Hello,

We are a small drone maker, and our customers are crews who string overhead power lines. Before they can draw in heavy ropes, someone has to carry a 2 to 4 mm pilot rope over towers, forest or water. We would like you to design a folding six-rotor drone that flies that rope across and drops it on command. We expect to build 120 a year.

The rope pulls with up to 50 N (5 kg). If it snags, the pilot may pull with as much as 240 N, and the rope must still come off, within half a second of the command. We want 24 minutes of hover without rope, at about 900 W, and 10 minutes under the full 50 N. Ready to fly, the drone should weigh 8.2 kg.

Crews already carry 22.2 V, 22 Ah packs, 98 x 230 x 75 mm and 2.6 kg, with a QS8-S anti-spark plug. The drone must take these, and they must change without tools.

It travels in a van. Folded, it must fit a space of 1,500 x 550 x 300 mm, and one person must fold and unfold it by hand, without tools. Standing on the ground, it needs at least 200 mm under the rope fitting, so that the loop can be hung on. Landing sites are rough: allow for 3 g at 12 kg landing level, and half of that load on one end of the landing gear.

It flies in dry weather. The pilot must be able to tell nose from tail at a distance. Position and heading come from satellites and a compass, and our customers use 2.4 GHz transmitters.

We are a machining and assembly shop. We don't cut fibre composites, and we don't want injection moulds for this number.

Regards

The designer's answer:

**What the rope and the van ask for**

Two cases size this drone: the rope in flight and the van on the road. With 50 N of rope, a 9 to 10 kg machine needs about 140 N of lift. A snag asks for 240 N, which is nearly everything that six rotors of this class can give. I therefore take 45 N per rotor as the structural load. Landing gives 12 x 9.81 x 3 = 353 N, about 180 N a side, and the same 180 N may land on one end.

Large, slow propellers save power. At 625 mm from the centre, neighbouring rotors also stand 625 mm apart, so 560 mm propellers pass each other with 65 mm to spare. 610 mm ones would leave 15 mm. 457 mm ones need about 560/457 = 1.23 times the hover power. I take 560.

With its blades out the machine spans 1,250 + 560 = 1,810 mm, so the blades must fold. Over the end pods it is then 1,327 mm long, and the two arms on that line can stay fixed. The other four have to fold. Folding them downward fails: from pivot to rotor is 540 mm, and the arm plane is only 424 mm above the ground. So they swing sideways through 56° about upright pivots and lie beside the fixed arms.

**Arms that fold without going soft**

The arms are 30 x 1 mm tubes. Carbon would be the light choice, but this shop doesn't cut it, so tubes are 6061 aluminium and plates 7075. I estimate that this adds 0.75 kg. Stress is low: at the outer clamp of a fixed arm, 45 N x 481 mm over a section modulus of 639 mm³ is 34 MPa, against a yield of 240.

Two plates, 2 mm below and 1.5 mm above, stand 38 mm apart and hold everything. A fixed arm lies in two pairs of milled clamps. A folding arm turns on a steel bush 85 mm from the centre and swings into a C-shaped seat at the body's edge. Thrust becomes a couple between the two: 45 x 486.5 / 53.5 = 409 N at the pivot. Two disc springs press the pivot's acetal washers with 1,200 N, so they stay in contact under thrust, and the same friction keeps a folded arm still.

A plain latch pin would hold the arm in its seat but leave its clearance to rattle. I use a knurled collar on an M34 x 1.5 thread instead. Its cone closes the seat's nose on the arm, with 0.2 mm of take-up for 0.05 mm of play. About four turns free it, then it slides along the tube. An O-ring drags on the tube and keeps the collar from shaking loose. Each seat is dowelled to the lower plate, because it sets the arm's angle.

**Lift and current**

Each propeller sits directly on a 320 rpm/V outrunner. That is 0.03 N·m per amp, so 25 A gives 0.75 N·m continuously and 40 A gives 1.2. Under full rope, cables included, each rotor lifts (9.75 x 9.81 + 50) / 6 = 24.3 N. At 0.027 to 0.029 N·m per newton this takes up to 0.70 N·m, 94% of the rating. Full thrust, 42 N at 5,000 rpm, takes about 1.1 to 1.2 N·m, which may use all of the motor's peak and is to be tested.

The blades are bought in balanced pairs. Each turns on a 5 mm steel pin held in two milled 7075 bars, because at full speed it pulls outward with about 800 N. Spin straightens them, and a wave washer keeps them still when folded.

The motor stands on a milled pod with its speed controller inside. The controller is screwed to an aluminium lid through a thermal pad, and slots in the pod's flanks let air through. Two pods are red and mark the nose; a lamp shows at the tail.

The motors' power passes the QS8 plug, a current sensor and a distribution board between the plates. From there a twisted pair runs inside each arm, which spares the compass. Six motors at peak draw 240 A, and the plug takes 300 A for 10 s.

**Legs, battery and rope**

Fixed legs would make the folded machine 491 mm high, so they fold. They hang under the fixed arms, the only ones that stay put, and swing from 23° off upright to level. A landing turns each leg with 180 N x 150 mm = 27 N·m. Two opposed spring pins, 28 mm from the hinge, carry 482 N each, and they press the holes in the 2 mm cheeks with 27 MPa. Thumb and finger push both in at once. The skids are 16 x 1 mm tubes with foam sleeves, and printed nylon tees join them to the legs.

The pack slides in from the tail onto a tray that hangs on four posts, up to a rubber-sleeved stop that sets the balance. Two straps hold it. Toward the tail they hold by friction alone, and if they slipped the pack would fall, so a fixed post stands behind it and reaches 12 mm above its underside. The pack is lifted over this post by hand; there is room for more than 20 mm of lift.

The rope hangs under the middle of the tray. Hung straight on a 14 mm servo horn, a snagged rope would load it with 240 x 0.014 = 3.4 N·m, and the servo is rated for 1.9 continuously. So the loop hangs on a 6 mm steel bolt in lined bushes, and the servo only draws the bolt. With a friction coefficient of 0.5 for loop and liners together, that takes 120 N; with the guide screw's friction I estimate 133 N. The servo stalls at 4.8 N·m, which gives 4.8 / 0.014 = 343 N at mid-stroke, its weakest point. The slot flares 25° a side, so a rope that pulls sideways slides out as long as its friction on the wall stays below tan 25° = 0.47.

**Covers**

Body and belly covers are sintered nylon, which needs no mould and lets radio through. The dome is vacuum formed ABS over the satellite receiver and compass. The eight cover screws pass radial slots, which take up the scatter of the prints.

**Building and servicing**

The lower plate is the bench. Spacers, seats, distribution board and posts go on first. The arms follow with their leads already drawn through, then the upper plate, legs and pods. The arms are plugged in through the upper plate's middle, and the electronics are tested without blades. Covers, tray and propellers come last. For service the belly cover slides down the posts with nothing unsoldered.

**Check against the brief**

- Rope pull of 50 N: not shown, with the motors at 94% of their rating on an estimated torque. The mass must come down, which at 8.2 kg gives 84%, and the torque is to be measured.
- Release at 240 N: met on paper, 133 N needed against 343, and to be tested. A servo of 2.8 N·m and 350°/s would have the force too, 200 N, but at two thirds of its stall torque it may slow to a third of its speed and take 0.64 s. The 4.8 N·m servo works against 133 x 0.014 = 1.9 N·m, 39% of its stall torque, which leaves about 61% of its 400°/s. The swing then takes 75 / 245 = 0.31 s, and 0.19 s remain for the radio link. The servo draws up to 6 A at 7.4 V, so the distribution board has an 8 A regulator for it, behind a 4 A fuse.
- Mass of 8.2 kg: missed. My tally is about 9.4 kg before cables. Aluminium is the largest part of the excess; motors, pods and covers are the rest. Would you buy tubes and plates ready-cut in carbon, which cost more but save the 0.75 kg? With some 0.35 kg of cables that leaves 0.8 kg to lose, and the collar switches, pack catch and thicker skids asked for below add to it. Pods and covers weigh only about 1 kg together, so hinges and legs must get lighter too; a new tally and new landing sums must show whether that works.
- Hover at 900 W for 24 minutes: missed. Lifting 9.75 kg, cables included, on six 560 mm discs takes 492 W of ideal power. At 42% overall efficiency that is 1,170 W, and 80% of the pack's 488 Wh lasts 20 minutes. The lower mass should cure this: at 8.2 kg the same sum gives 900 W and 26 minutes, which is to be tested, since the 42% is an estimate.
- 10 minutes under full rope: 915 W ideal becomes 2,180 W, which gives 10.8 minutes. To be tested.
- Folded size: met at 1,327 mm over the pods, 484 over the skids and 262 from blade bolts to rope release, within 1,500 x 550 x 300.
- Room under the rope fitting: met, 229 mm against 200.
- Landing: met on paper when level, where the leg tube sees at most 27 N·m / 639 mm³ = 42 MPa against a yield of 240; open on one end. On one foam sleeve the skid tube sees 180 x 147.5 / 166 = 160 MPa. On its very tip it sees 227 MPa, close to yield, so a hard landing there may bend it. Its wall must grow to 1.5 mm, which gives 167 MPa. How the 2 mm cheeks take the 180 N x 238 mm = 43 N·m that tips the leg has to be worked out, and then tested.
- Folding and pack change without tools: met by knurled collars, spring pins, straps and a plug. Folding by one person isn't shown: the legs fold with the drone lifted, and how to prop up its 9.75 kg meanwhile has to be worked out and tested.
- The crews' packs: met by a QS8 plug on the frame and a tray with 129 mm between posts and 232 between stops, for 98 x 230.
- Their transmitters: open. The 2.4 GHz receiver must speak their protocol; which one is it?
- 120 a year: no part needs an injection mould, but whether your shop has the hours to mill 720 pods and the rest must be reckoned.
- Nose and tail: marked by red pods and a tail lamp; to be tested at a distance.

Some weak spots remain. Only the straps hold the pack down; if both open, a hard jolt can still lift it over its tail post, so they belong on the pilot's checklist, and the post must get a catch that closes over the pack. The motors are open, so this stays a dry-weather machine. There is no main fuse, because one that blows in flight stops every rotor; the pack's own protection has to serve. A short could start a fire, so each arm's lead has its own 60 A fuse on the distribution board, which carries the 40 A peak with a margin and stops only one rotor. That the pack cuts off a short between plug and board is to be tested. Under full rope the battery leads may turn the compass by about 3°, which is to be tested. Nothing warns of a collar left loose, so it belongs on the pilot's checklist. An arm could still fold in flight, so each collar must close a switch without which the motors don't start, at the cost of four leads. This need is missed: where a switch can sit so that only a tight collar closes it, and how its lead reaches the flight controller, has to be worked out. The model that follows has neither these switches, the catch and the thicker skids nor the lighter parts, and all of them hold up its release.

design.py (build123d, millimetres) builds the pieces and their assembly, and ends with product, the parts list, where each made piece names the folder of its shop programs. Its other words: bodies: what moves as one, the first standing still; joins: how the copies of a body hold; joints: a tree, each at 0 in the pose drawn; stops: copies that meet at the end of a range; loops: pins that close a linkage; springs: their two ends; cables: drawn only; order: each copy with the way it comes from, and how far; show: about six seconds of the product at work; along: threaded on before the wire is fixed; carries: the load of its use; yearly: how many are made in a year; spec: the ratings, loads, sizes and flows of such a product; drives: what moves each axis; tools: tool points with their payload; balances: it walks, flies, swims or balances. Part 1 of 3:

FILE: design.py
"""Folding six-rotor drone that flies the pilot rope when a power line is strung.

x runs along the two fixed arms, +y toward the nose (red pods), z up. Frame pieces have z = 0 in the plane of the arms.
"""
from collections import defaultdict
from functools import cache
from math import asin, atan2, cos, degrees, hypot, pi, radians, sin, sqrt, tan

from build123d import *


# ---------------------------------------------------------------- axes
ROTOR_R = 625
ARMS, FIXED, FOLDING, NOSE_ARMS = range(6), (0, 3), (1, 2, 4, 5), (1, 2)
ROTOR_ANGLES = (90, -25, 33, 91, -30, 11)
PIVOT_R, FOLD = 85, 56
LEG_X, LEG_DROP, LEG_L, LEG_LEAN = 110, 53, 385, 23
LEG_FOLD = 90 - LEG_LEAN
FOAM_D = 33
ARM_Z = FOAM_D / 2 + LEG_L * cos(radians(LEG_LEAN)) + LEG_DROP
CLEAR = {2.5: 2.9, 3: 3.4, 4: 4.5, 5: 5.2}
LEAD_IN = 0.5

# ---------------------------------------------------------------- tubes
TUBE_D, TUBE_WALL, ARM_TUBE_L = 30, 1, 500
TUBE_BORE = TUBE_D + 0.2
GROMMET_FLANGE, GROMMET_L, GROMMET_BORE = 1.5, 4, 20

# ---------------------------------------------------------------- centre frame
HALF_GAP, LOWER_T, UPPER_T = 19, 2, 1.5
UNDER, DECK = -HALF_GAP - LOWER_T, HALF_GAP + UPPER_T
BODY_FACES = ((0, 161), (31.5, 151.5), (60, 158), (90, 150))  # direction and distance of each facet
LOWER_INSET, UPPER_INSET, PLATE_EDGE = 5, 7.5, 0.3
LOWER_HOLE_D, UPPER_HOLE_D, CUTBACK_W, CUTBACK_Y, KEY_HOLE_D = 40, 98, 70, 131, 9
INNER_WINDOW_D, INNER_WINDOW_AT = 26, (30, 43)
SECTOR_WINDOW = ((63, 74), (112, 72), (85, 116))
SIDE_WINDOW = ((66, 29), (122, 29), (122, 52), (66, 52))
END_WINDOW = ((-15, 71), (15, 71), (36, 112), (-36, 112))
SPACER_D, SPACER_RING_R, SPACER_END_Y, STOP_REACH, SPACER_THREAD = 8, 62, 121, 72, 8
CLAMP_X, CLAMP_T, CLAMP_W, CLAMP_BOLT_Y, CLAMP_SPLIT, CLAMP_PLAY = (100, 140), 8, 46, 19, 0.3, 0.04
BUSH_D, BUSH_PLAY, WASHER_D, WASHER_T, WASHER_GRIP, FRICTION_GAP, END_PLAY = 8, 0.05, 16, 1.5, 0.07, 0.5, 0.3
DISC_D, DISC_T, DISC_RISE, DISCS = 15, 0.7, 0.3, 2  # disc springs as fitted

# ---------------------------------------------------------------- arm hinge and lock
SLEEVE_D, SLEEVE_BAND_D, SLEEVE_BAND_L, SLEEVE_REACH, SLEEVE_LIP, SLEEVE_MOUTH = 33, 38, 16, 26, 1.5, 23
FERRULE_D, FERRULE_THREAD, FERRULE_PITCH, FERRULE_THREAD_L, FERRULE_GAP = 32, 34, 1.5, 7.5, 0.5
SEAT_R, SEAT_T, SEAT_W, SEAT_HORN, SEAT_EAR, SEAT_WAIST_Y = 134, 9, 37.5, 5, 9, 19
SEAT_SCREWS_Y, SEAT_DOWELS_Y, SEAT_BORE, DOWEL_D, DOWEL_L, DOWEL_PLAY = (21, 27.5), (13.5, 34), FERRULE_D + 0.05, 3, 8, 0.02
DOWEL_SLOT_L = 3.8
NOSE_R, NOSE_D, NOSE_CONE_L = 172, 36, 10
CONE_TAPER, COLLAR_TAKE_UP = 1 / 9, 2
COLLAR_R, COLLAR_CONE_L = NOSE_R - NOSE_CONE_L, NOSE_CONE_L + COLLAR_TAKE_UP
NOSE_TIP_D = NOSE_D - CONE_TAPER * NOSE_CONE_L
COLLAR_D, COLLAR_L, COLLAR_EDGE, COLLAR_TRAVEL = 42, 23, 2.5, 30
COLLAR_THREAD_L, COLLAR_CORD, COLLAR_GROOVE_D, COLLAR_GROOVE_W, COLLAR_LIP_D = 6.5, 2.5, 34.4, 3.2, 30.8  # for an O-ring 30 x 2.5
FERRULE_R = PIVOT_R + SLEEVE_REACH
FERRULE_L = NOSE_R + FERRULE_GAP + FERRULE_THREAD_L - FERRULE_R

# ---------------------------------------------------------------- pod: origin on the rotor axis, the arm comes from -x
POD_R, POD_TOP, POD_BOTTOM, POD_WALL, POD_ROOF, POD_CORNER = 38.5, 12.5, -15.5, 2, 2.5, 4.5
NECK_X, NECK_W, SOCKET_X, SOCKET_D, SOCKET_FLOOR, POD_WIRE_D = -50, 36, -88, 35, -53, 20
LUG_L, LUG_W, LUG_BOTTOM, LUG_FILLET, PINCH_Z, LOCATOR_X, LOCATOR_D = 9, 12, -27, 3.2, -22.5, -68, 2.5
SLIT_W, SLIT_SAW_D, SLIT_X, SLIT_Z = 1.5, 50, -76, -38
SOCKET_BORE = TUBE_D + 0.1  # a pinch fit on the 30 mm tube
VENTS, VENT_PITCH, VENT_W, VENT_H, VENT_Z = 7, 5.2, 2.5, 14, -3
LID_T, LID_LEDGE, LID_PLAY, LID_SCREW_R, LID_SCREW_ANGLES, LID_BOSS_R = 1, 1, 0.2, 33.5, (0, 135, -135), 6
POD_HOLE_D, POD_HOLE_L = 4, 17
MOTOR_BOLT_R, MOTOR_PILOT_D, PHASE_X, PHASE_SLOT = 16, 16, -20.5, (22, 10)
ESC_SIZE, ESC_X, ESC_SCREW_X, PAD_T, ESC_POWER_X, ESC_PHASE_X, ESC_SIGNAL_X = (48, 28, 7), 4, 18, 0.5, -1, 17.5, -2
TUBE_END = ROTOR_R + SOCKET_FLOOR - GROMMET_FLANGE
TUBE_START = TUBE_END - ARM_TUBE_L

# ---------------------------------------------------------------- motor, hub and blades: z = 0 on the pod
BELL_D, BELL_BOTTOM, BELL_SHOULDER, BELL_TOP, BELL_TOP_D, BOSS_D, BOSS_TOP = 74, 9.5, 28, 34, 64, 22, 37.5
BELL_GROOVES, BELL_GROOVE_PITCH, BELL_WINDOWS = 7, 2.3, 10
STATOR_D, STATOR_Z, STATOR_H, TEETH, MAGNETS, SHAFT_D, BEARINGS_Z = 62, 12, 15, 24, 28, 6, (1, 22)
BAR_W, BAR_LOBE_D, BLADE_BOLT_X, HUB_SCREW_Y, LOWER_BAR_T, UPPER_BAR_T, BAR_BOSS_T = 13, 9, 30, 7.5, 4, 3, 2
BAR_SLOT, BAR_SLOT_X, HUB_PILOT_D, BAR_FILLET, HUB_RECESS_D = (17, 6.5), 15.5, 4, 2.5, 6
ROOT_D, ROOT_T, SHIM_T, TRAILING_T, BLADE_BOLT_HEAD = 13, 6, 0.5, 0.7, (7, 3.5)
BLADE_PIN_D, BLADE_PIN_PRESS, BLADE_PIN_PLAY, BLADE_PIN_HEAD, BLADE_PIN_THREAD, BLADE_BOLT_L = 5, 0.03, 0.04, (7, 1), 6.5, 5
BLADE_FORWARD, BLADE_BACK, BLADE_STOW = 125, 111, 95
# along the blade from its bolt: x, leading edge y and z, trailing edge y and z, thickness
BLADE_ROWS = ((0, 6.3, -1.2, -6.3, -1.2, 5.5), (14, 8, -1, -8, -1.5, 5.5), (25, 12, 0.8, -10.5, -3.4, 5.2), (39, 13.5, 1.8, -21, -9.2, 4.5),
              (54, 13.5, 2.3, -32, -15, 4), (70, 13.5, 2.4, -32, -14.2, 3.6), (93, 13, 2.3, -26, -8.5, 3.2), (122, 12.5, 2.2, -22, -5.1, 2.8),
              (152, 11.5, 2, -18, -3.1, 2.5), (184, 10, 1.8, -14.5, -1.8, 2.1), (216, 8.5, 1.6, -11, -0.8, 1.8), (250, 7, 1.4, -7.5, -0.1, 1.4))

# ---------------------------------------------------------------- covers
COVER_WALL, SEAM_Z, CREASE_Z, COVER_LEAN, COVER_CORNER_R, COVER_EDGE_R = 1.5, -19, 4, 0.25, 8, 3
CROWN_Z, CROWN_R = 42, 825
BEZEL_W, BEZEL_H, BEZEL_LEAN, BEZEL_DROP, BEZEL_EDGE_R = 60, 2, 0.1, 1, 2.5
RECESS_X, RECESS_SIZE, RECESS_Z = 124, (28, 56), 28.5
COVER_BOSS_D, COVER_SCREWS, COVER_SLOT = 8, ((28, 138), (132, 38)), (4.4, 3.6)
WINDOW_SIZE, WINDOW_R, WINDOW_T, WINDOW_Y = (25, 19), 3, 4, -146.5
LAMP_SIZE, LAMP_Y, LAMP_SCREW_X, BOARD_T = (42, 16), -141, 17.5, 1.6
DOME_WALL, DOME_LEDGE, DOME_Y, DOME_FULLNESS = 1.3, 6, 2, (4, 2.9)  # fullness of the nose half and of the tail half
# height, half width, half length
DOME_ROWS = ((26, 102, 134), (31, 101, 132.5), (36, 99, 130.5), (40.5, 95.5, 127), (44.5, 90, 122), (47.5, 82, 113), (49.8, 71, 99),
             (51.8, 57, 81), (53.4, 41, 58), (54.5, 24, 34), (55, 7, 10))
GLUE_LINE, PAN_LEAD_HOLE, PAN_LEAD_SLOT, PAN_SERVO_HOLE, PAN_SERVO_D = 0.1, (-48, -95), (40, 20), (60, 78), 11
BELLY_Z, BELLY_WALL, BELLY_SEAM, PAN_SIZE, PAN_Z, PAN_CORNER_R, LEG_NOTCH = -29, 1.2, 0.3, (148, 248), -48, 14, (76, 26)

# ---------------------------------------------------------------- leg: origin on the hinge, -z down the leg, +x outward
TONGUE_T, TONGUE_R, TONGUE_L, KNUCKLE_D, KNUCKLE_FLOOR, KNUCKLE_L, KNUCKLE_BOLT = 24, 10, 39, 34, 42, 72, 64
CHEEK_T, CHEEK_R, CHEEK_Y = 2, 37, 12.5
TONGUE_SEAT_D, TONGUE_SEAT_Y, TONGUE_HOLE_D, TONGUE_HOLE_Z = WASHER_D + 0.6, CHEEK_Y - WASHER_T - END_PLAY / 2, 10, -15
CHEEK_FOOT = ((-15, -62), (-30, -58), (-29, -2))
CHEEK_HOLES, CHEEK_HOLE_D = ((-22, -12), (-22, -26), (-22, -40)), 7
LEG_STOP_V = 54
LOCK_R, LOCK_D, LOCK_HOLE_D, LOCK_TRAVEL, LOCK_PLAY = 28, 12, 10, 3.5, 0.1
LOCK_BODY_L, LOCK_STEP_L, LOCK_TIP_L, LOCK_TIP_D, LOCK_POCKET = 8, 1.8, 1.3, 6, (6.5, 7)
SPRING_D, SPRING_WIRE, SPRING_COILS, SPRING_FREE = 6, 0.5, 5, 15
SPRING_L = LOCK_TRAVEL + LOCK_POCKET[1]
BLOCK_FLANGE, BLOCK_WEB_X, BLOCK_WEB_H, BLOCK_TOE_L, BLOCK_BOLTS_X, BLOCK_BOLT_Z = (52, 48, 3), (103, 143), 17.5, 8, (110, 130), -10
BLOCK_POCKET = (32, 17, 14.5)
TEE_D, TEE_FLOOR, TEE_TOP, TEE_BAR_D, TEE_BAR_L, TEE_BOLT_Z, TEE_PINCH_Z, TEE_PINCH_Y, TEE_SEAT_X = 36, 13, 62, 22, 56, 24, 55, 21, 10
TEE_WEB_T, TEE_WEB_TOP, TEE_FOOT_R, TEE_FOOT_Z = 12, 36, 9.5, -4
LEG_TUBE_L = LEG_L - KNUCKLE_FLOOR - TEE_FLOOR
SKID_D, SKID_L, FOAM_L, FOAM_GROOVES, FOAM_GROOVE, FOAM_EDGE = 16, 476, 125, 4, (6, 2.5), 3

# ---------------------------------------------------------------- battery carrier and rope release
POST_D, POST_AT, POST_L, POST_THREAD = 7, (68, 62), 129, 10
TRAY_SIZE, TRAY_T, BATTERY_PAD = (148, 136), 2, (94, 130, 3)
TRAY_TOP = UNDER - POST_L
BATTERY_SIZE, STRAP_Y, STRAP_W, STRAP_T = (98, 230, 75), 41, 20, 1.2
BATTERY_Z = TRAY_TOP + BATTERY_PAD[2]
STOP_SLEEVE_D, STOP_SLEEVE_L, TRAY_TONGUE_W, TAIL_STOP_L = 12, 24, 24, 15
BATTERY_STOP_Y = (BATTERY_SIZE[1] + STOP_SLEEVE_D) / 2
PLUG_SIZE, PLUG_OFFSET, PLUG_Z, PLUG_POLE, HOLDER_L = (15, 26, 30), 15.5, -98, 7.5, 14  # QS8
HOLDER_EAR_T, HOLDER_BOLT_X, HOLDER_BOLT_Z = 7, 9, PLUG_SIZE[2] / 2 + 6
RELEASE_X, RELEASE_Y, RELEASE_Z = (-42.5, 17), (-6.5, 13.5), (-8.5, 34)
RELEASE_SCREWS, RELEASE_WINDOW, RELEASE_WINDOW_AT = ((-38.5, 8), (12, 8)), (40, 16), (-14.25, 21)
ROPE_FLARE, ROPE_SLOT_R, ROPE_SLOT_Z, ROPE_MOUTH_R, ROPE_EDGE_R = 25, 2.5, 5.5, 3, 1.5
BOLT_D, BOLT_X, BOLT_TRAVEL, LINER_D, LINER_L, LINERS_X = 6, (-41.5, 9.7), 17, 8, 6, (7.3, -13.3, -41.5)
CRANK_R, CRANK_PIN_D, CRANK_PIN_L, CRANK_PIN_THREAD, CRANK_NOTCH_Y, CRANK_SLOT = 14, 3, 10, 3.6, 0.5, (21.5, 7)
GUIDE_X, GUIDE_D, GUIDE_L, GUIDE_DOG, GUIDE_BACK_OFF = -33.5, 3, 6, (2, 1.5), 0.25  # ISO 4028 set screw with dog point
KEYWAY_W, KEYWAY_Z, KEYWAY_RUN = GUIDE_DOG[0] + 0.2, -1.8, BOLT_TRAVEL + 1
HORN_Y, HORN_T, HORN_POCKET = 7, 4.5, ((6, 16), (17.5, -5.7))
SERVO_X, SERVO_Z, SERVO_TAB_Y, SERVO_HOLE_DZ = -24.5, 12.5, 22, 5
SERVO_CASE_X, SERVO_HOLES_X = (SERVO_X - 10, SERVO_X + 30.5), (SERVO_X - 14, SERVO_X + 34)  # standard servo
CRANK_SWING = degrees(asin(BOLT_TRAVEL / 2 / CRANK_R))

# ---------------------------------------------------------------- electronics
PDB_D, PDB_T, PDB_LIFT, PDB_SCREW, PDB_POWER_R, PDB_SIGNAL_R, PDB_BATTERY_X = 96, 2, 6, (36, 21), 25, 41, 7.5
VOLTS, PDB_HARNESS, PDB_SERVO, PDB_BATTERY_HOLE, PDB_ARM_HOLE = 22.2, (29.5, 17), (0, 42), 4.5, 4.5
FUSE_SIZE, FUSE_R = (11, 7, 4), 34
# keyed connectors: width, thickness, length of the socket, length of the plug behind it, pitch of the poles
XT60, MR60, SERVO_LINK, PLUG_NOSE_L = (15.7, 8.3, 13, 11, 7.2), (20.5, 8, 13, 11, 6.2), (9.5, 4.5, 16, 9, 2.5), 7
SERVO_LINK_AT = (58, 24)
FC_SIZE, FC_TRAY_T, DAMPER_AT, DAMPER_H, DAMPER_NECK = (44, 84, 12), 1.5, (42, 38), 8, 6
GNSS_D, GNSS_H, GNSS_Y, RADIO_SIZE, RADIO_X, MODULE_SIZE, MODULE_Y = 48, 14, 92, (28, 46, 11), 54, (26, 36, 22), -39
ANTENNA_D, ANTENNA_L, ANTENNA_X, ANTENNA_DROP = 6, 55, 4, 19
FC_Z = DECK + DAMPER_H + FC_TRAY_T

# ISO 4762 and ISO 7380 heads (diameter, height, key) and ISO 10511 nuts (flats, thread, height)
CAP_HEAD = {3: (5.5, 3, 2.5), 5: (8.5, 5, 4)}
BUTTON_HEAD = {2.5: (4.7, 1.4, 1.5), 3: (5.7, 1.65, 2), 4: (7.6, 2.2, 2.5), 5: (9.5, 2.75, 3)}
SUNK_HEAD_D = 6.72  # ISO 10642 M3
LOCK_NUT = {3: (5.5, 2.4, 4), 4: (7, 3.2, 5), 5: (8, 4.7, 6.2)}
ON_FLOOR, FROM_TOP = (Align.CENTER, Align.CENTER, Align.MIN), (Align.CENTER, Align.CENTER, Align.MAX)


# ================================================================ places in a plane
def turned(point, angle):
    x, y, a = *point, radians(angle)
    return x * cos(a) - y * sin(a), x * sin(a) + y * cos(a)


def quadrants(*points):
    return [(sx * x, sy * y) for x, y in points for sx, sy in ((1, 1), (-1, 1), (-1, -1), (1, -1))]


def evenly(rows, count, measure):
    """Rows at even steps, on curves that pass through the given ones without overshoot; measure picks the columns that count as distance."""
    steps = [hypot(*(b[i] - a[i] for i in measure)) for a, b in zip(rows, rows[1:])]
    rates = [[(v - u) / h for u, v in zip(a, b)] for a, b, h in zip(rows, rows[1:], steps)]
    slopes = [rates[0], *([2 * p * q / (p + q) if p * q > 0 else 0 for p, q in zip(a, b)] for a, b in zip(rates, rates[1:])), rates[-1]]
    out = []
    for i in range(count):
        s, k = i * sum(steps) / (count - 1), 0
        while k < len(steps) - 1 and s > steps[k]:
            s, k = s - steps[k], k + 1
        t, h = s / steps[k], steps[k]
        out.append([(1 + 2 * t) * (1 - t) ** 2 * a + t * (1 - t) ** 2 * h * p + t * t * (3 - 2 * t) * b + t * t * (t - 1) * h * q
                    for a, b, p, q in zip(rows[k], rows[k + 1], slopes[k], slopes[k + 1])])
    return out


BLADE_STATIONS = evenly(BLADE_ROWS, 24, (0,))
DOME_STATIONS = evenly(DOME_ROWS, 22, (0, 1))


def body_corners(inset):
    """The twelve corners of the body's plan."""
    corners = []
    for (a, p), (b, q) in zip(BODY_FACES, BODY_FACES[1:]):
        step = radians(b - a)
        corners.append(turned((p - inset, (q - inset - (p - inset) * cos(step)) / sin(step)), a))
    return sorted(quadrants(*corners), key=lambda c: atan2(c[1], c[0]))


PIVOT_XY = turned((PIVOT_R, 0), 60)
STOP_XY = tuple(p + s for p, s in zip(PIVOT_XY, turned((STOP_REACH, -(FERRULE_D + SPACER_D) / 2), 60 - FOLD)))
SPACERS_XY = [*(turned((SPACER_RING_R, 0), 30 + 60 * k) for k in ARMS), *quadrants(STOP_XY), (0, SPACER_END_Y), (0, -SPACER_END_Y)]
SEAT_SCREWS_XY = quadrants(*(turned((SEAT_R + SEAT_T / 2, y), 60) for y in SEAT_SCREWS_Y))
DOWEL_HOLES_XY, DOWEL_SLOTS_XY = (quadrants(turned((SEAT_R + SEAT_T / 2, y), 60)) for y in SEAT_DOWELS_Y)
CLAMP_BOLTS_XY = quadrants(*((x, CLAMP_BOLT_Y) for x in CLAMP_X))
PIVOTS_XY = [turned((PIVOT_R, 0), 60 * k) for k in ARMS]
LID_SCREWS_XY = [turned((LID_SCREW_R, 0), a) for a in LID_SCREW_ANGLES]
MOTOR_SCREWS_XY = [turned((MOTOR_BOLT_R, 0), 45 + 90 * k) for k in range(4)]
ESC_SCREWS_XY = [(ESC_X + s * ESC_SCREW_X, 0) for s in (1, -1)]
VENTS_X = [(k - (VENTS - 1) / 2) * VENT_PITCH for k in range(VENTS)]
LEG_STOP_XZ = (-(KNUCKLE_D + SPACER_D) / 2, -LEG_STOP_V)
LOCK_HOLES_XZ = [(LOCK_R, 0), turned((LOCK_R, 0), -LEG_FOLD)]
SERVO_SCREWS_XZ = [(x, SERVO_Z + s * SERVO_HOLE_DZ) for x in SERVO_HOLES_X for s in (1, -1)]


# ================================================================ sketches
def rounded(points, radius):
    with BuildSketch() as s:
        area = sum(a[0] * b[1] - a[1] * b[0] for a, b in zip(points, [*points[1:], points[0]]))
        Polygon(*(points if area > 0 else points[::-1]), align=None)
        if radius:
            fillet(s.vertices(), radius)
    return s.sketch


def plan(inset, z=0, radius=COVER_CORNER_R):
    return Pos(0, 0, z) * rounded(body_corners(inset), radius)


def half_section(points):
    """A section of (radius, height) points, ready to revolve about z."""
    return Plane.XZ * rounded(points, 0)


def mirrored_windows(points, radius=5):
    return [rounded([(sx * x, sy * y) for x, y in points], radius) for sx, sy in quadrants((1, 1))]


def dome_outline(z, a, b):
    points = []
    for k in range(48):
        t = radians(7.5 * k)
        n = DOME_FULLNESS[sin(t) < 0]
        r = (abs(cos(t)) ** n + abs(sin(t)) ** n) ** (-1 / n)
        points.append((a * r * cos(t), DOME_Y + b * r * sin(t), z))
    return Face(Wire([Edge.make_spline(points, periodic=True, parameters=list(range(49)))]))


def pod_outline(inset):
    """The pod's plan: a circle that runs out along two tangents into the neck."""
    r, w = POD_R - inset, NECK_W / 2
    tangent = degrees(atan2(w, NECK_X)) - 90 + degrees(asin(POD_R / hypot(NECK_X, w)))
    x, y = turned((r, 0), tangent)
    neck = NECK_X + inset
    neck_y = (r - neck * cos(radians(tangent))) / sin(radians(tangent))
    with BuildSketch() as s:
        with BuildLine():
            Polyline((x, y), (neck, neck_y), (neck, -neck_y), (x, -y))
            ThreePointArc((x, -y), (r, 0), (x, y))
        make_face()
        if inset:
            fillet(s.vertices().group_by(Axis.X)[0], POD_CORNER)
    return s.sketch


def pod_cavity():
    with BuildSketch() as s:
        add(pod_outline(POD_WALL))
        bosses = [turned((POD_R - POD_WALL, 0), a) for a in LID_SCREW_ANGLES]
        with Locations(*bosses):
            Circle(LID_BOSS_R, mode=Mode.SUBTRACT)
        fillet([v for v in s.vertices() if any(abs(hypot(v.X - x, v.Y - y) - LID_BOSS_R) < 0.01 for x, y in bosses)], POD_CORNER)
    return s.sketch


def lug_outline():
    """The socket's mouth with its pinch lug, as (y, z)."""
    with BuildSketch() as s:
        Circle(SOCKET_D / 2)
        Rectangle(LUG_W, -LUG_BOTTOM, align=(Align.CENTER, Align.MAX))
        levels = [v for v in s.vertices() if abs(abs(v.X) - LUG_W / 2) < 0.01]
        fillet([v for v in levels if v.Y > LUG_BOTTOM + 1], LUG_FILLET)
        fillet(s.vertices().group_by(Axis.Y)[0], 1.5)
    return s.sketch


def bar_outline():
    with BuildSketch() as s:
        SlotCenterToCenter(2 * BLADE_BOLT_X, BAR_W)
        with Locations((0, HUB_SCREW_Y), (0, -HUB_SCREW_Y)):
            Circle(BAR_LOBE_D / 2)
        fillet([v for v in s.vertices() if abs(abs(v.Y) - BAR_W / 2) < 0.01 and abs(v.X) < BAR_W], BAR_FILLET)
    return s.sketch


def blade_section(x, lead_y, lead_z, trail_y, trail_z, thick):
    """A nearly flat-bottomed aerofoil with a blunt trailing edge."""
    def at(s, side):
        half = 5 * (0.2969 * sqrt(s) - 0.126 * s - 0.3516 * s ** 2 + 0.2843 * s ** 3 - 0.1036 * s ** 4)
        rise = side * s * TRAILING_T / 2 + half * (thick - TRAILING_T / 3) * (1.5 if side > 0 else -0.5)
        return x, lead_y + s * (trail_y - lead_y), lead_z + s * (trail_z - lead_z) + rise
    steps = (1, 0.8, 0.55, 0.3, 0.13, 0.03)
    points = [*(at(s, 1) for s in steps), at(0, 1), *(at(s, -1) for s in steps[::-1])]
    knots = [0, 2, 4.4, 6.9, 8.8, 10.2, 11, 11.8, 13.2, 15.1, 17.6, 20, 22]
    return Face(Wire([Edge.make_spline(points, parameters=knots), Edge.make_line(points[-1], points[0])]))


def slot_toward(at, target, length, width):
    return Pos(*at) * Rot(0, 0, degrees(atan2(target[1] - at[1], target[0] - at[0]))) * SlotOverall(length, width, mode=Mode.PRIVATE)


def cover_slots():
    """They point at the centre, so the screws find their inserts however the nylon covers have shrunk, and keep the covers centred."""
    return [slot_toward(at, (0, 0), *COVER_SLOT) for at in quadrants(*COVER_SCREWS)]


def dowel_slots():
    """A seat's first dowel stands in a reamed hole and places it; the second stands in a slot that points at that hole, and only clocks it."""
    return [slot_toward(at, hole, DOWEL_SLOT_L, DOWEL_D + DOWEL_PLAY) for at, hole in zip(DOWEL_SLOTS_XY, DOWEL_HOLES_XY)]


def frame_plate(inset):
    """What both centre plates share."""
    with BuildSketch() as s:
        add(plan(inset))
        for window in mirrored_windows(SECTOR_WINDOW, 6) + mirrored_windows(SIDE_WINDOW):
            add(window, mode=Mode.SUBTRACT)
        with Locations((sum(CLAMP_X) / 2, 0), (-sum(CLAMP_X) / 2, 0)):
            RectangleRounded(24, 28, 5, mode=Mode.SUBTRACT)
        with Locations(*SPACERS_XY, *SEAT_SCREWS_XY, *CLAMP_BOLTS_XY):
            Circle(CLEAR[3] / 2, mode=Mode.SUBTRACT)
        with Locations(*PIVOTS_XY):
            Circle(CLEAR[5] / 2, mode=Mode.SUBTRACT)
    return s.sketch


def lower_plate_blank():
    with BuildSketch() as s:
        add(frame_plate(LOWER_INSET))
        for window in mirrored_windows(END_WINDOW)[::2]:
            add(window, mode=Mode.SUBTRACT)
        Circle(LOWER_HOLE_D / 2, mode=Mode.SUBTRACT)
        with Locations(*quadrants(INNER_WINDOW_AT)):
            Circle(INNER_WINDOW_D / 2, mode=Mode.SUBTRACT)
        add(cover_slots(), mode=Mode.SUBTRACT)
        with Locations(*quadrants(PDB_SCREW)):
            Circle(CLEAR[3] / 2, mode=Mode.SUBTRACT)
        with Locations(*quadrants(POST_AT)):
            Circle(CLEAR[4] / 2, mode=Mode.SUBTRACT)
    return s.sketch


def windows_of(face):
    """A plate's openings that are larger than its screw holes."""
    return [wire for wire in face.inner_wires() if wire.length > pi * KEY_HOLE_D]


# ================================================================ centre frame
@cache
def make_lower_plate():
    """The battery harness, soldered to the distribution board on the bench, passes through the middle.

    Rim and windows, which hands and leads meet, are chamfered on both faces.
    """
    with BuildPart() as p:
        extrude(lower_plate_blank(), LOWER_T, dir=(0, 0, 1))
        chamfer([edge for face in p.faces().filter_by(Axis.Z) for wire in (face.outer_wire(), *windows_of(face)) for edge in wire.edges()], PLATE_EDGE)
        with BuildSketch():
            with Locations(*DOWEL_HOLES_XY):
                Circle((DOWEL_D + DOWEL_PLAY) / 2)
            add(dowel_slots())
        extrude(amount=LOWER_T, mode=Mode.SUBTRACT)
    return p.part


@cache
def make_upper_plate():
    """The arms are plugged in through the middle, and a key reaches the carrier posts' screws through four holes."""
    with BuildPart() as p:
        with BuildSketch():
            add(frame_plate(UPPER_INSET))
            add(mirrored_windows(END_WINDOW)[2], mode=Mode.SUBTRACT)
            Circle(UPPER_HOLE_D / 2, mode=Mode.SUBTRACT)
            with Locations((0, CUTBACK_Y + 15), (0, -CUTBACK_Y - 15)):
                RectangleRounded(CUTBACK_W, 30, 3, mode=Mode.SUBTRACT)
            with Locations(*quadrants(COVER_SCREWS[1])):
                Circle(COVER_BOSS_D / 2 + 0.8, mode=Mode.SUBTRACT)
            with Locations(*quadrants(DAMPER_AT)):
                Circle(DAMPER_NECK / 2, mode=Mode.SUBTRACT)
            with Locations(*quadrants(POST_AT)):
                Circle(KEY_HOLE_D / 2, mode=Mode.SUBTRACT)
            with Locations((0, GNSS_Y)):
                Circle(15, mode=Mode.SUBTRACT)
        extrude(amount=UPPER_T)
    return p.part


def pillar(d, length, thread, depth):
    """A round pillar, tapped at both ends; a short one is tapped through."""
    with BuildPart() as p:
        Cylinder(d / 2, length, align=ON_FLOOR)
        chamfer(p.edges().filter_by(GeomType.CIRCLE), 0.3)
        core = (thread - {3: 0.5, 4: 0.7}[thread]) / 2
        if length < 2 * depth + 8:
            Cylinder(thread / 2, length, align=ON_FLOOR, mode=Mode.SUBTRACT)
        else:
            with Locations(Pos(0, 0, 0), Pos(0, 0, length) * Rot(180, 0, 0)):
                Cylinder(thread / 2, depth, align=ON_FLOOR, mode=Mode.SUBTRACT)
                Cylinder(core, depth + 2.5, align=ON_FLOOR, mode=Mode.SUBTRACT)
    return p.part


@cache
def make_spacer():
    return pillar(SPACER_D, 2 * HALF_GAP, 3, SPACER_THREAD)


@cache
def make_clamp_half():
    """Lies flat: x across the tube, y from the tube's axis to the plate."""
    with BuildPart() as p:
        with BuildSketch():
            with Locations((0, CLAMP_SPLIT)):
                Rectangle(CLAMP_W, HALF_GAP - CLAMP_SPLIT, align=(Align.CENTER, Align.MIN))
            Circle((TUBE_D + CLAMP_PLAY) / 2, mode=Mode.SUBTRACT)
        extrude(amount=CLAMP_T)
        with Locations((CLAMP_BOLT_Y, 0, CLAMP_T / 2), (-CLAMP_BOLT_Y, 0, CLAMP_T / 2)):
            Cylinder(CLEAR[3] / 2, 2 * HALF_GAP, rotation=(90, 0, 0), mode=Mode.SUBTRACT)
    return p.part


def bush(length):
    with BuildPart() as p:
        Cylinder((BUSH_D - BUSH_PLAY) / 2, length, align=ON_FLOOR)
        chamfer(p.edges().filter_by(GeomType.CIRCLE), 0.3)
        Cylinder(CLEAR[5] / 2, length, align=ON_FLOOR, mode=Mode.SUBTRACT)
    return p.part


@cache
def make_arm_bush():
    """Shorter than the gap between the plates, so that the disc springs press the washers: 1200 N give the 3 N m that keep a folded arm still."""
    return bush(2 * HALF_GAP - FRICTION_GAP)


@cache
def make_arm_pin():
    """Pins a fixed arm, and is bolted tight between the plates."""
    return bush(2 * HALF_GAP)


@cache
def ring(outer, bore, height):
    with BuildPart() as p:
        with BuildSketch():
            Circle(outer / 2)
            Circle(bore / 2, mode=Mode.SUBTRACT)
        extrude(amount=height)
    return p.part


def make_thrust_washer():
    """Tight on the end of its bush, which keeps it."""
    return ring(WASHER_D, BUSH_D - BUSH_PLAY - WASHER_GRIP, WASHER_T)


@cache
def make_disc_spring():
    inner, outer = CLEAR[5] / 2, DISC_D / 2
    with BuildPart() as p:
        revolve(half_section([(inner, DISC_RISE), (outer, 0), (outer, DISC_T), (inner, DISC_RISE + DISC_T)]), Axis.Z)
    return p.part


# ================================================================ arm, hinge and lock
@cache
def make_arm_tube():
    """Along x from its root. The hinge bush or cross pin holds it, the pod's locating screw clocks the pod."""
    with BuildPart() as p:
        with BuildSketch(Plane.YZ):
            Circle(TUBE_D / 2)
            Circle(TUBE_D / 2 - TUBE_WALL, mode=Mode.SUBTRACT)
        extrude(amount=ARM_TUBE_L)
        with Locations((PIVOT_R - TUBE_START, 0, 0)):
            Cylinder((BUSH_D + 0.1) / 2, TUBE_D + 2, mode=Mode.SUBTRACT)
        with Locations((ROTOR_R + LOCATOR_X - TUBE_START, 0, 0)):
            Cylinder((LOCATOR_D + 0.2) / 2, TUBE_D, align=ON_FLOOR, mode=Mode.SUBTRACT)
    return p.part


SLEEVE_FLOOR = TUBE_START - GROMMET_FLANGE - PIVOT_R
SLEEVE_OUTSIDE = [(SLEEVE_D / 2, SLEEVE_REACH), (SLEEVE_D / 2, SLEEVE_BAND_L / 2 + 2.5), (SLEEVE_BAND_D / 2, SLEEVE_BAND_L / 2),
                  (SLEEVE_BAND_D / 2, -SLEEVE_BAND_L / 2), (SLEEVE_D / 2, -SLEEVE_BAND_L / 2 - 2.5), (SLEEVE_D / 2, SLEEVE_FLOOR - SLEEVE_LIP)]
SLEEVE_INSIDE = [(TUBE_BORE / 2 + LEAD_IN, SLEEVE_REACH), (TUBE_BORE / 2, SLEEVE_REACH - LEAD_IN), (TUBE_BORE / 2, SLEEVE_FLOOR),
                 (SLEEVE_MOUTH / 2, SLEEVE_FLOOR), (SLEEVE_MOUTH / 2, SLEEVE_FLOOR - SLEEVE_LIP)]


@cache
def make_pivot_sleeve():
    """z along the arm, the pivot along x."""
    with BuildPart() as p:
        revolve(half_section(SLEEVE_OUTSIDE + SLEEVE_INSIDE[::-1]), Axis.Z)
        Box(2 * (HALF_GAP - WASHER_T), 60, 80, mode=Mode.INTERSECT)
        Cylinder(BUSH_D / 2, 60, rotation=(0, 90, 0), mode=Mode.SUBTRACT)
    return p.part


SEAT_L = NOSE_R - SEAT_R
SEAT_OUTSIDE = [(NOSE_TIP_D / 2 - 0.4, SEAT_L), (NOSE_TIP_D / 2 + 0.02, SEAT_L - 0.4), (NOSE_D / 2, SEAT_L - NOSE_CONE_L), (NOSE_D / 2, SEAT_T)]


def seat_flange(horn):
    with BuildSketch() as s:
        with Locations((0, -horn)):
            Rectangle(2 * HALF_GAP, SEAT_W + horn, align=(Align.CENTER, Align.MIN))
        with Locations((0, SEAT_WAIST_Y)):
            RectangleRounded(2 * (HALF_GAP - SEAT_EAR), SEAT_W, 4.5, align=(Align.CENTER, Align.MIN), mode=Mode.SUBTRACT)
    return s.sketch


@cache
def make_arm_seat():
    """z along the arm, x upright between the plates. The arm swings in from -y. Two dowels locate it, either way up."""
    with BuildPart() as p:
        extrude(seat_flange(SEAT_HORN), SEAT_T)
        revolve(half_section([(0, SEAT_L), *SEAT_OUTSIDE, (0, SEAT_T)]), Axis.Z)
        with BuildSketch():
            Circle(SEAT_BORE / 2)
            Rectangle(SEAT_BORE, 30, align=(Align.CENTER, Align.MAX))
            with Locations((0, -SEAT_HORN)):
                Rectangle(60, 30, align=(Align.CENTER, Align.MAX))
        extrude(amount=SEAT_L, mode=Mode.SUBTRACT)
        with Locations(*((0, y, SEAT_T / 2) for y in SEAT_SCREWS_Y)):
            Cylinder(1.5, 2 * HALF_GAP, rotation=(0, 90, 0), mode=Mode.SUBTRACT)
        with Locations(*(Pos(s * HALF_GAP, y, SEAT_T / 2) * Rot(0, -90 * s, 0) for y in SEAT_DOWELS_Y for s in (1, -1))):
            Cylinder(DOWEL_D / 2, DOWEL_L - LOWER_T, align=ON_FLOOR, mode=Mode.SUBTRACT)
            Cylinder(DOWEL_D / 2 - 0.1, DOWEL_L - LOWER_T + 0.6, align=ON_FLOOR, mode=Mode.SUBTRACT)
    return p.part


COLLAR_OUTSIDE = [(COLLAR_D / 2 - 0.8, 0), (COLLAR_D / 2, 0.8), (COLLAR_D / 2, COLLAR_L - COLLAR_EDGE), (COLLAR_D / 2 - COLLAR_EDGE, COLLAR_L)]
COLLAR_CONE = [(NOSE_D / 2 + LEAD_IN, 0), (NOSE_D / 2 - 0.03, LEAD_IN), ((NOSE_D - CONE_TAPER * COLLAR_CONE_L) / 2, COLLAR_CONE_L)]
COLLAR_GROOVE_Z = COLLAR_CONE_L + COLLAR_THREAD_L


@cache
def make_lock_collar():
    """It screws along the ferrule, M34 x 1.5, and its cone closes the nose on it: 0.2 mm of take-up for 0.05 of play.

    An O-ring drags on the tube with about 0.6 N m, so that the collar can't shake loose in flight, and stays where it is pushed when undone.
    """
    thread, groove, lip, far = FERRULE_THREAD / 2, COLLAR_GROOVE_D / 2, COLLAR_LIP_D / 2, COLLAR_GROOVE_Z + COLLAR_GROOVE_W
    # The outside is knurled
    with BuildPart() as p:
        revolve(half_section([*COLLAR_OUTSIDE, (lip, COLLAR_L), (lip, far), (groove, far), (groove, COLLAR_GROOVE_Z), (thread, COLLAR_GROOVE_Z),
                              (thread, COLLAR_CONE_L), *COLLAR_CONE[::-1]]), Axis.Z)
    return p.part


@cache
def make_collar_ring():
    with BuildPart() as p:
        Torus((TUBE_D + COLLAR_CORD) / 2, COLLAR_CORD / 2)
    return p.part


FERRULE_OUTSIDE = [(FERRULE_D / 2, 0), (FERRULE_D / 2, FERRULE_L - FERRULE_THREAD_L), (FERRULE_THREAD / 2, FERRULE_L - FERRULE_THREAD_L + 1),
                   (FERRULE_THREAD / 2, FERRULE_L - 1), (FERRULE_THREAD / 2 - 1, FERRULE_L)]


@cache
def make_arm_ferrule():
    """Bonded on the tube hard against the pivot sleeve, which places its thread. The seat grips its turned shank."""
    with BuildPart() as p:
        revolve(half_section([*FERRULE_OUTSIDE, (TUBE_BORE / 2, FERRULE_L), (TUBE_BORE / 2, 0.3), (TUBE_BORE / 2 + 0.3, 0)]), Axis.Z)
    return p.part


@cache
def make_grommet():
    bore = TUBE_D / 2 - TUBE_WALL
    with BuildPart() as p:
        revolve(half_section([(GROMMET_BORE / 2, -GROMMET_FLANGE), (bore + 0.7, -GROMMET_FLANGE), (bore + 0.7, 0), (bore + 0.25, 0),
                              (bore + 0.25, GROMMET_L - 1), (bore - 0.5, GROMMET_L), (GROMMET_BORE / 2, GROMMET_L)]), Axis.Z)
    return p.part


# ================================================================ pod
@cache
def make_pod():
    mouth, ceiling = Plane.YZ.offset(SOCKET_X), POD_TOP - POD_ROOF
    with BuildPart() as p:
        extrude(Pos(0, 0, POD_BOTTOM) * pod_outline(0), POD_TOP - POD_BOTTOM, dir=(0, 0, 1))
        with BuildSketch(mouth):
            Circle(SOCKET_D / 2)
        extrude(amount=NECK_X - SOCKET_X)
        extrude(mouth * lug_outline(), LUG_L, dir=(1, 0, 0))
        # room for the speed controller, and the lid's rebate
        extrude(Pos(0, 0, POD_BOTTOM) * pod_cavity(), ceiling - POD_BOTTOM, dir=(0, 0, 1), mode=Mode.SUBTRACT)
        extrude(Pos(0, 0, POD_BOTTOM) * pod_outline(POD_WALL - LID_LEDGE), LID_T, dir=(0, 0, 1), mode=Mode.SUBTRACT)
        with Locations(*((x, y, POD_BOTTOM) for x, y in LID_SCREWS_XY)):
            Cylinder(1.25, LID_T + 6.5, align=ON_FLOOR, mode=Mode.SUBTRACT)
            Cylinder(1.025, POD_TOP - POD_BOTTOM, align=ON_FLOOR, mode=Mode.SUBTRACT)
        with Locations(*((x, y, POD_TOP) for x, y in LID_SCREWS_XY)):
            Cylinder(POD_HOLE_D / 2, POD_HOLE_L, align=FROM_TOP, mode=Mode.SUBTRACT)
        # motor face; the slot passes the motor's plug
        with BuildSketch(Plane.XY.offset(ceiling)):
            Circle(MOTOR_PILOT_D / 2)
            with Locations(*MOTOR_SCREWS_XY):
                Circle(CLEAR[4] / 2)
            with Locations((PHASE_X, 0)):
                SlotOverall(*PHASE_SLOT, rotation=90)
        extrude(amount=POD_ROOF, mode=Mode.SUBTRACT)
        # tube socket
        with Locations(mouth):
            Cylinder(SOCKET_BORE / 2, SOCKET_FLOOR - SOCKET_X, align=ON_FLOOR, mode=Mode.SUBTRACT)
            Cone(SOCKET_BORE / 2 + LEAD_IN, SOCKET_BORE / 2, LEAD_IN, align=ON_FLOOR, mode=Mode.SUBTRACT)
            Cylinder(POD_WIRE_D / 2, NECK_X + POD_WALL + 1 - SOCKET_X, align=ON_FLOOR, mode=Mode.SUBTRACT)
        with BuildSketch(Plane.XZ):
            with Locations((SLIT_X - 15, SLIT_Z)):
                SlotCenterToCenter(30, SLIT_SAW_D)
        extrude(amount=SLIT_W / 2, both=True, mode=Mode.SUBTRACT)
        with Locations(Pos(SOCKET_X + LUG_L / 2, 0, PINCH_Z) * Rot(-90, 0, 0)):
            Cylinder(CLEAR[3] / 2, LUG_W, align=ON_FLOOR, mode=Mode.SUBTRACT)
            Cylinder(1.5, LUG_W, align=FROM_TOP, mode=Mode.SUBTRACT)
        with Locations((LOCATOR_X, 0, 0)):
            Cylinder(LOCATOR_D / 2, SOCKET_D, align=ON_FLOOR, mode=Mode.SUBTRACT)
        # vents through both flanks
        with BuildSketch(Plane.XZ):
            with Locations(*((x, VENT_Z) for x in VENTS_X)):
                SlotOverall(VENT_H, VENT_W, rotation=90)
        extrude(amount=POD_R + 1, both=True, mode=Mode.SUBTRACT)
    return p.part


@cache
def make_pod_lid():
    with BuildPart() as p:
        with BuildSketch():
            add(pod_outline(POD_WALL - LID_LEDGE + LID_PLAY))
            with Locations(*LID_SCREWS_XY, *ESC_SCREWS_XY):
                Circle(CLEAR[2.5] / 2, mode=Mode.SUBTRACT)
        extrude(amount=LID_T)
    return p.part


@cache
def make_thermal_pad():
    with BuildPart() as p:
        with BuildSketch():
            with Locations((ESC_X, 0)):
                RectangleRounded(*ESC_SIZE[:2], 2)
            with Locations(*ESC_SCREWS_XY):
                Circle(1.6, mode=Mode.SUBTRACT)
        extrude(amount=PAD_T)
    return p.part


def keyed(width, thick):
    """A connector's section, with two corners cut off."""
    with BuildSketch() as s:
        Rectangle(width, thick)
        chamfer(s.vertices().group_by(Axis.X)[0], thick / 4)
    return s.sketch


@cache
def socket_half(kind, pins=0):
    """Its mouth looks along z. Two solder pins may stand out below."""
    width, thick, length, _, pitch = kind
    with BuildPart() as p:
        extrude(keyed(width, thick), length, dir=(0, 0, 1))
        extrude(Pos(0, 0, length) * keyed(width - 2, thick - 2), PLUG_NOSE_L, dir=(0, 0, -1), mode=Mode.SUBTRACT)
        if pins:
            with Locations((pitch / 2, 0, 0), (-pitch / 2, 0, 0)):
                Cylinder(PDB_ARM_HOLE / 2 - 0.15, pins, align=FROM_TOP)
    return p.part


@cache
def lead_plug(kind):
    """It has the origin of the socket that it sits in."""
    width, thick, length, behind, _ = kind
    with BuildPart() as p:
        extrude(Pos(0, 0, length) * keyed(width, thick), behind, dir=(0, 0, 1))
        extrude(Pos(0, 0, length) * keyed(width - 1.96, thick - 1.96), PLUG_NOSE_L - 0.3, dir=(0, 0, -1))
    return p.part


ESC_POWER = Pos(ESC_POWER_X, XT60[2], ESC_SIZE[2] + XT60[0] / 2) * Rot(90, 0, -90)
ESC_PHASES = Pos(ESC_PHASE_X, -MR60[2], ESC_SIZE[2] + MR60[1] / 2) * Rot(-90, 0, 0)


@cache
def make_speed_controller():
    """A coated board on an aluminium base, with two capacitors and sockets for power (XT60), the motor (MR60) and the signal."""
    length, width, height = ESC_SIZE
    with BuildPart() as p:
        with Locations((ESC_X, 0, 0)):
            Box(*ESC_SIZE, align=ON_FLOOR)
        with Locations(*((ESC_X - length / 2 + 5, s * 7, height + 2.5) for s in (1, -1))):
            Cylinder(4, 12, rotation=(90, 0, 0))
        add(ESC_POWER * socket_half(XT60))
        add(ESC_PHASES * socket_half(MR60))
        with Locations((ESC_SIGNAL_X, width / 2, height / 2)):
            Box(6, 2, 4, mode=Mode.SUBTRACT)
        with Locations(*ESC_SCREWS_XY):
            Cylinder(1.25, 6, align=ON_FLOOR, mode=Mode.SUBTRACT)
    return p.part


# ================================================================ motor, a bought unit
@cache
def make_motor_base():
    """The leads leave through a window in its floor, 10 mm inside the bell's rim."""
    low, high = BEARINGS_Z
    with BuildPart() as p:
        revolve(half_section([(6.8, -2), (MOTOR_PILOT_D / 2 - 0.05, -2), (MOTOR_PILOT_D / 2 - 0.05, 0), (26.5, 0), (26.5, 3), (30, BELL_BOTTOM - 1),
                              (28, BELL_BOTTOM - 1), (25, 4), (20, 4), (20, 7), (11, 7), (11, high + 5), (7.5, high + 5), (7.5, high), (6.5, high),
                              (6.5, low + 5), (7.5, low + 5), (7.5, low), (6.8, low)]), Axis.Z)
        with Locations(*MOTOR_SCREWS_XY):
            Cylinder(2, 7, align=ON_FLOOR, mode=Mode.SUBTRACT)
        with BuildSketch():
            with Locations((PHASE_X, 0)):
                RectangleRounded(PHASE_SLOT[1], PHASE_SLOT[1], 2)
        extrude(amount=7, mode=Mode.SUBTRACT)
    return p.part


@cache
def make_motor_stator():
    with BuildPart() as p:
        with BuildSketch(Plane.XY.offset(STATOR_Z)):
            Circle(STATOR_D / 2)
            Circle(STATOR_D / 2 - 1.2, mode=Mode.SUBTRACT)
            with PolarLocations(STATOR_D / 2, TEETH, 180 / TEETH):
                Rectangle(4, 1.6, mode=Mode.SUBTRACT)
            Circle(20)
            with PolarLocations(STATOR_D / 2 - 6.5, TEETH):
                Rectangle(12, 2.4)
            Circle(11, mode=Mode.SUBTRACT)
        extrude(amount=STATOR_H)
    return p.part

@cache
def make_motor_winding():
    with BuildPart() as p:
        with BuildSketch(Plane.YZ.offset(21)):
            with Locations((0, STATOR_Z + STATOR_H / 2)):
                SlotOverall(STATOR_H + 6, 5.2, rotation=90)
                Rectangle(2.4, STATOR_H, mode=Mode.SUBTRACT)
        coil = extrude(amount=8.3, mode=Mode.PRIVATE)
        with PolarLocations(0, TEETH):
            add(coil)
        with Locations((0, 0, STATOR_Z - 4)):
            add(ring(50, 32, 2))
    return p.part


@cache
def make_motor_bell():
    r = BELL_D / 2
    grooves = [(r - d, BELL_BOTTOM + 3 + k * BELL_GROOVE_PITCH + h) for k in range(BELL_GROOVES) for d, h in ((0, -0.7), (0.8, 0), (0, 0.7))]
    with BuildPart() as p:
        revolve(half_section([(r - 3, BELL_BOTTOM), (r - 1.2, BELL_BOTTOM), (r, BELL_BOTTOM + 1.2), *grooves, (r, BELL_SHOULDER), (BELL_TOP_D / 2, BELL_TOP),
                              (BOSS_D / 2, BELL_TOP), (BOSS_D / 2, BOSS_TOP), (SHAFT_D / 2, BOSS_TOP), (SHAFT_D / 2, BEARINGS_Z[1] + 5),
                              (4.3, BEARINGS_Z[1] + 5), (4.3, 29), (BOSS_D / 2, 29), (14, BELL_TOP - 2.2), (r - 6, BELL_TOP - 2.2), (r - 3, BELL_SHOULDER)]), Axis.Z)
        with BuildSketch(Plane.XY.offset(BELL_SHOULDER + 0.5)):
            Circle(r - 0.9)
            Circle(r - 6.5, mode=Mode.SUBTRACT)
            with PolarLocations(r - 3, BELL_WINDOWS):
                Rectangle(9, 4.5, mode=Mode.SUBTRACT)
        extrude(amount=BELL_TOP - BELL_SHOULDER, mode=Mode.SUBTRACT)
        with Locations((0, HUB_SCREW_Y, BOSS_TOP), (0, -HUB_SCREW_Y, BOSS_TOP)):
            Cylinder(1.5, 7.5, align=FROM_TOP, mode=Mode.SUBTRACT)
    return p.part


@cache
def make_motor_magnets():
    r = BELL_D / 2 - 3
    with BuildPart() as p:
        with BuildSketch(Plane.XY.offset(STATOR_Z - 0.5)):
            Circle(r)
            Circle(STATOR_D / 2 + 0.4, mode=Mode.SUBTRACT)
            with PolarLocations(STATOR_D / 2 + 0.9, MAGNETS):
                Rectangle(2, 1.2, mode=Mode.SUBTRACT)
        extrude(amount=STATOR_H + 1)
    return p.part


@cache
def make_motor_shaft():
    """With the clip that keeps it in the bearings, and the hub's pilot."""
    r, low, pilot = SHAFT_D / 2, BEARINGS_Z[0], HUB_PILOT_D / 2 - 0.02
    with BuildPart() as p:
        revolve(half_section([(0, -1), (r, -1), (r, low - 0.7), (4.3, low - 0.7), (4.3, low), (r, low), (r, BOSS_TOP), (pilot, BOSS_TOP),
                              (pilot, BOSS_TOP + 3), (pilot - 0.5, BOSS_TOP + 3.5), (0, BOSS_TOP + 3.5)]), Axis.Z)
    return p.part


# ================================================================ propeller
def hub_bar(thick, recess=0):
    """The boss lies below z = 0, and faces the other bar."""
    with BuildPart() as p:
        extrude(bar_outline(), thick, dir=(0, 0, 1))
        with BuildSketch():
            SlotCenterToCenter(2 * HUB_SCREW_Y, BAR_LOBE_D, rotation=90)
            if recess:
                with Locations((0, HUB_SCREW_Y), (0, -HUB_SCREW_Y)):
                    Circle(recess / 2, mode=Mode.SUBTRACT)
        extrude(amount=-BAR_BOSS_T)
        with BuildSketch():
            Circle(HUB_PILOT_D / 2)
            with Locations((BAR_SLOT_X, 0), (-BAR_SLOT_X, 0)):
                SlotOverall(*BAR_SLOT)
            with Locations((BLADE_BOLT_X, 0), (-BLADE_BOLT_X, 0)):
                Circle(BLADE_PIN_D / 2)
            with Locations((0, HUB_SCREW_Y), (0, -HUB_SCREW_Y)):
                Circle(CLEAR[3] / 2)
        extrude(amount=thick, both=True, mode=Mode.SUBTRACT)
    return p.part


@cache
def make_lower_bar():
    return hub_bar(LOWER_BAR_T, HUB_RECESS_D)


@cache
def make_upper_bar():
    return hub_bar(UPPER_BAR_T)


@cache
def make_ccw_blade():
    """22 x 8 inch class; origin in the middle of the root's eye. The thick neck carries 800 N of pull and the thrust's moment."""
    with BuildPart() as p:
        loft([blade_section(*row) for row in BLADE_STATIONS])
        with BuildSketch():
            Circle(ROOT_D / 2)
        extrude(amount=ROOT_T / 2, both=True, taper=1)
        Cylinder((BLADE_PIN_D + 0.2) / 2, ROOT_T, mode=Mode.SUBTRACT)
    return p.part


@cache
def make_cw_blade():
    with BuildPart() as p:
        add(make_ccw_blade())
        mirror(about=Plane.XZ, mode=Mode.REPLACE)
    return p.part


BLADE_PIN_L = LOWER_BAR_T + ROOT_T + 2 * SHIM_T + UPPER_BAR_T
PIN_RUNS, PIN_SEATS = (BLADE_PIN_D - BLADE_PIN_PLAY) / 2, (BLADE_PIN_D + BLADE_PIN_PRESS) / 2
BLADE_PIN_OUTSIDE = [(PIN_RUNS - 0.3, BLADE_PIN_L), (PIN_RUNS, BLADE_PIN_L - 0.3), (PIN_RUNS, LOWER_BAR_T), (PIN_SEATS, LOWER_BAR_T - 0.3), (PIN_SEATS, 0),
                     (BLADE_PIN_HEAD[0] / 2, 0), (BLADE_PIN_HEAD[0] / 2, -BLADE_PIN_HEAD[1])]


@cache
def make_blade_pin():
    with BuildPart() as p:
        revolve(half_section([(0, BLADE_PIN_L), *BLADE_PIN_OUTSIDE, (0, -BLADE_PIN_HEAD[1])]), Axis.Z)
        with Locations((0, 0, BLADE_PIN_L)):
            Cylinder(1.5, BLADE_PIN_THREAD, align=FROM_TOP, mode=Mode.SUBTRACT)
            Cylinder(1.25, BLADE_PIN_THREAD + 1.5, align=FROM_TOP, mode=Mode.SUBTRACT)
    return p.part


@cache
def make_blade_bolt():
    """It seats on the pin's end, which sets the wave washer's height, and only keeps the upper bar on."""
    d, height = BLADE_BOLT_HEAD
    with BuildPart() as p:
        Cylinder(d / 2, height, align=ON_FLOOR)
        chamfer(p.edges().sort_by(Axis.Z)[-1], 0.5)
        Cylinder(1.5, BLADE_BOLT_L, align=FROM_TOP)
        with BuildSketch(Plane.XY.offset(height)):
            RegularPolygon(1.25, 6, major_radius=False)
        extrude(amount=-2, mode=Mode.SUBTRACT)
    return p.part


# ================================================================ covers
def cover_form(inset):
    """Upright below the crease, leaning in above it, under a shallow crown."""
    top, r = CROWN_Z + 2, COVER_CORNER_R - inset
    with BuildPart() as p:
        loft([plan(inset, SEAM_Z - inset, r), plan(inset, CREASE_Z, r), plan(inset + COVER_LEAN * (top - CREASE_Z), top, r)], ruled=True)
        with Locations((0, 0, CROWN_Z - CROWN_R)):
            Sphere(CROWN_R - inset, rotation=(90, 90, 0), mode=Mode.INTERSECT)
        fillet(p.faces().filter_by(GeomType.SPHERE)[0].edges(), COVER_EDGE_R - inset)
    return p.part


def bezel(k, inset):
    """The raised pad round an arm's way out, nearly upright where the wall leans in."""
    face, top = dict(BODY_FACES)[60 if k in FOLDING else 0] + BEZEL_H - inset, CROWN_Z
    with BuildPart() as p:
        side = [(face - 18, SEAM_Z - inset), (face, SEAM_Z - inset), (face, CREASE_Z), (face - BEZEL_LEAN * (top - CREASE_Z), top), (face - 18, top)]
        extrude(half_section(side), BEZEL_W / 2 - inset, both=True)
        with Locations((0, 0, CROWN_Z - CROWN_R - BEZEL_DROP)):
            Sphere(CROWN_R - inset, rotation=(90, 90, 0), mode=Mode.INTERSECT)
        outer = [edge for edge in p.edges() if edge.center().X > face - 15 and edge.center().Z > SEAM_Z + 1]
        fillet([edge for edge in outer if abs(edge.center().Z - CREASE_Z) > 0.1], BEZEL_EDGE_R - inset)
    return Rot(0, 0, 60 * k) * p.part


def arm_swing():
    """What one folding arm sweeps through the wall, in the first quadrant."""
    def from_pivot(point, angle):
        return tuple(p + q for p, q in zip(PIVOT_XY, turned(point, angle)))
    side = FERRULE_THREAD / 2 + 1
    return [from_pivot((50, 0), 60), from_pivot((130, 0), 60), from_pivot((130, -side), 60 - FOLD), from_pivot((50, -side), 60 - FOLD)]
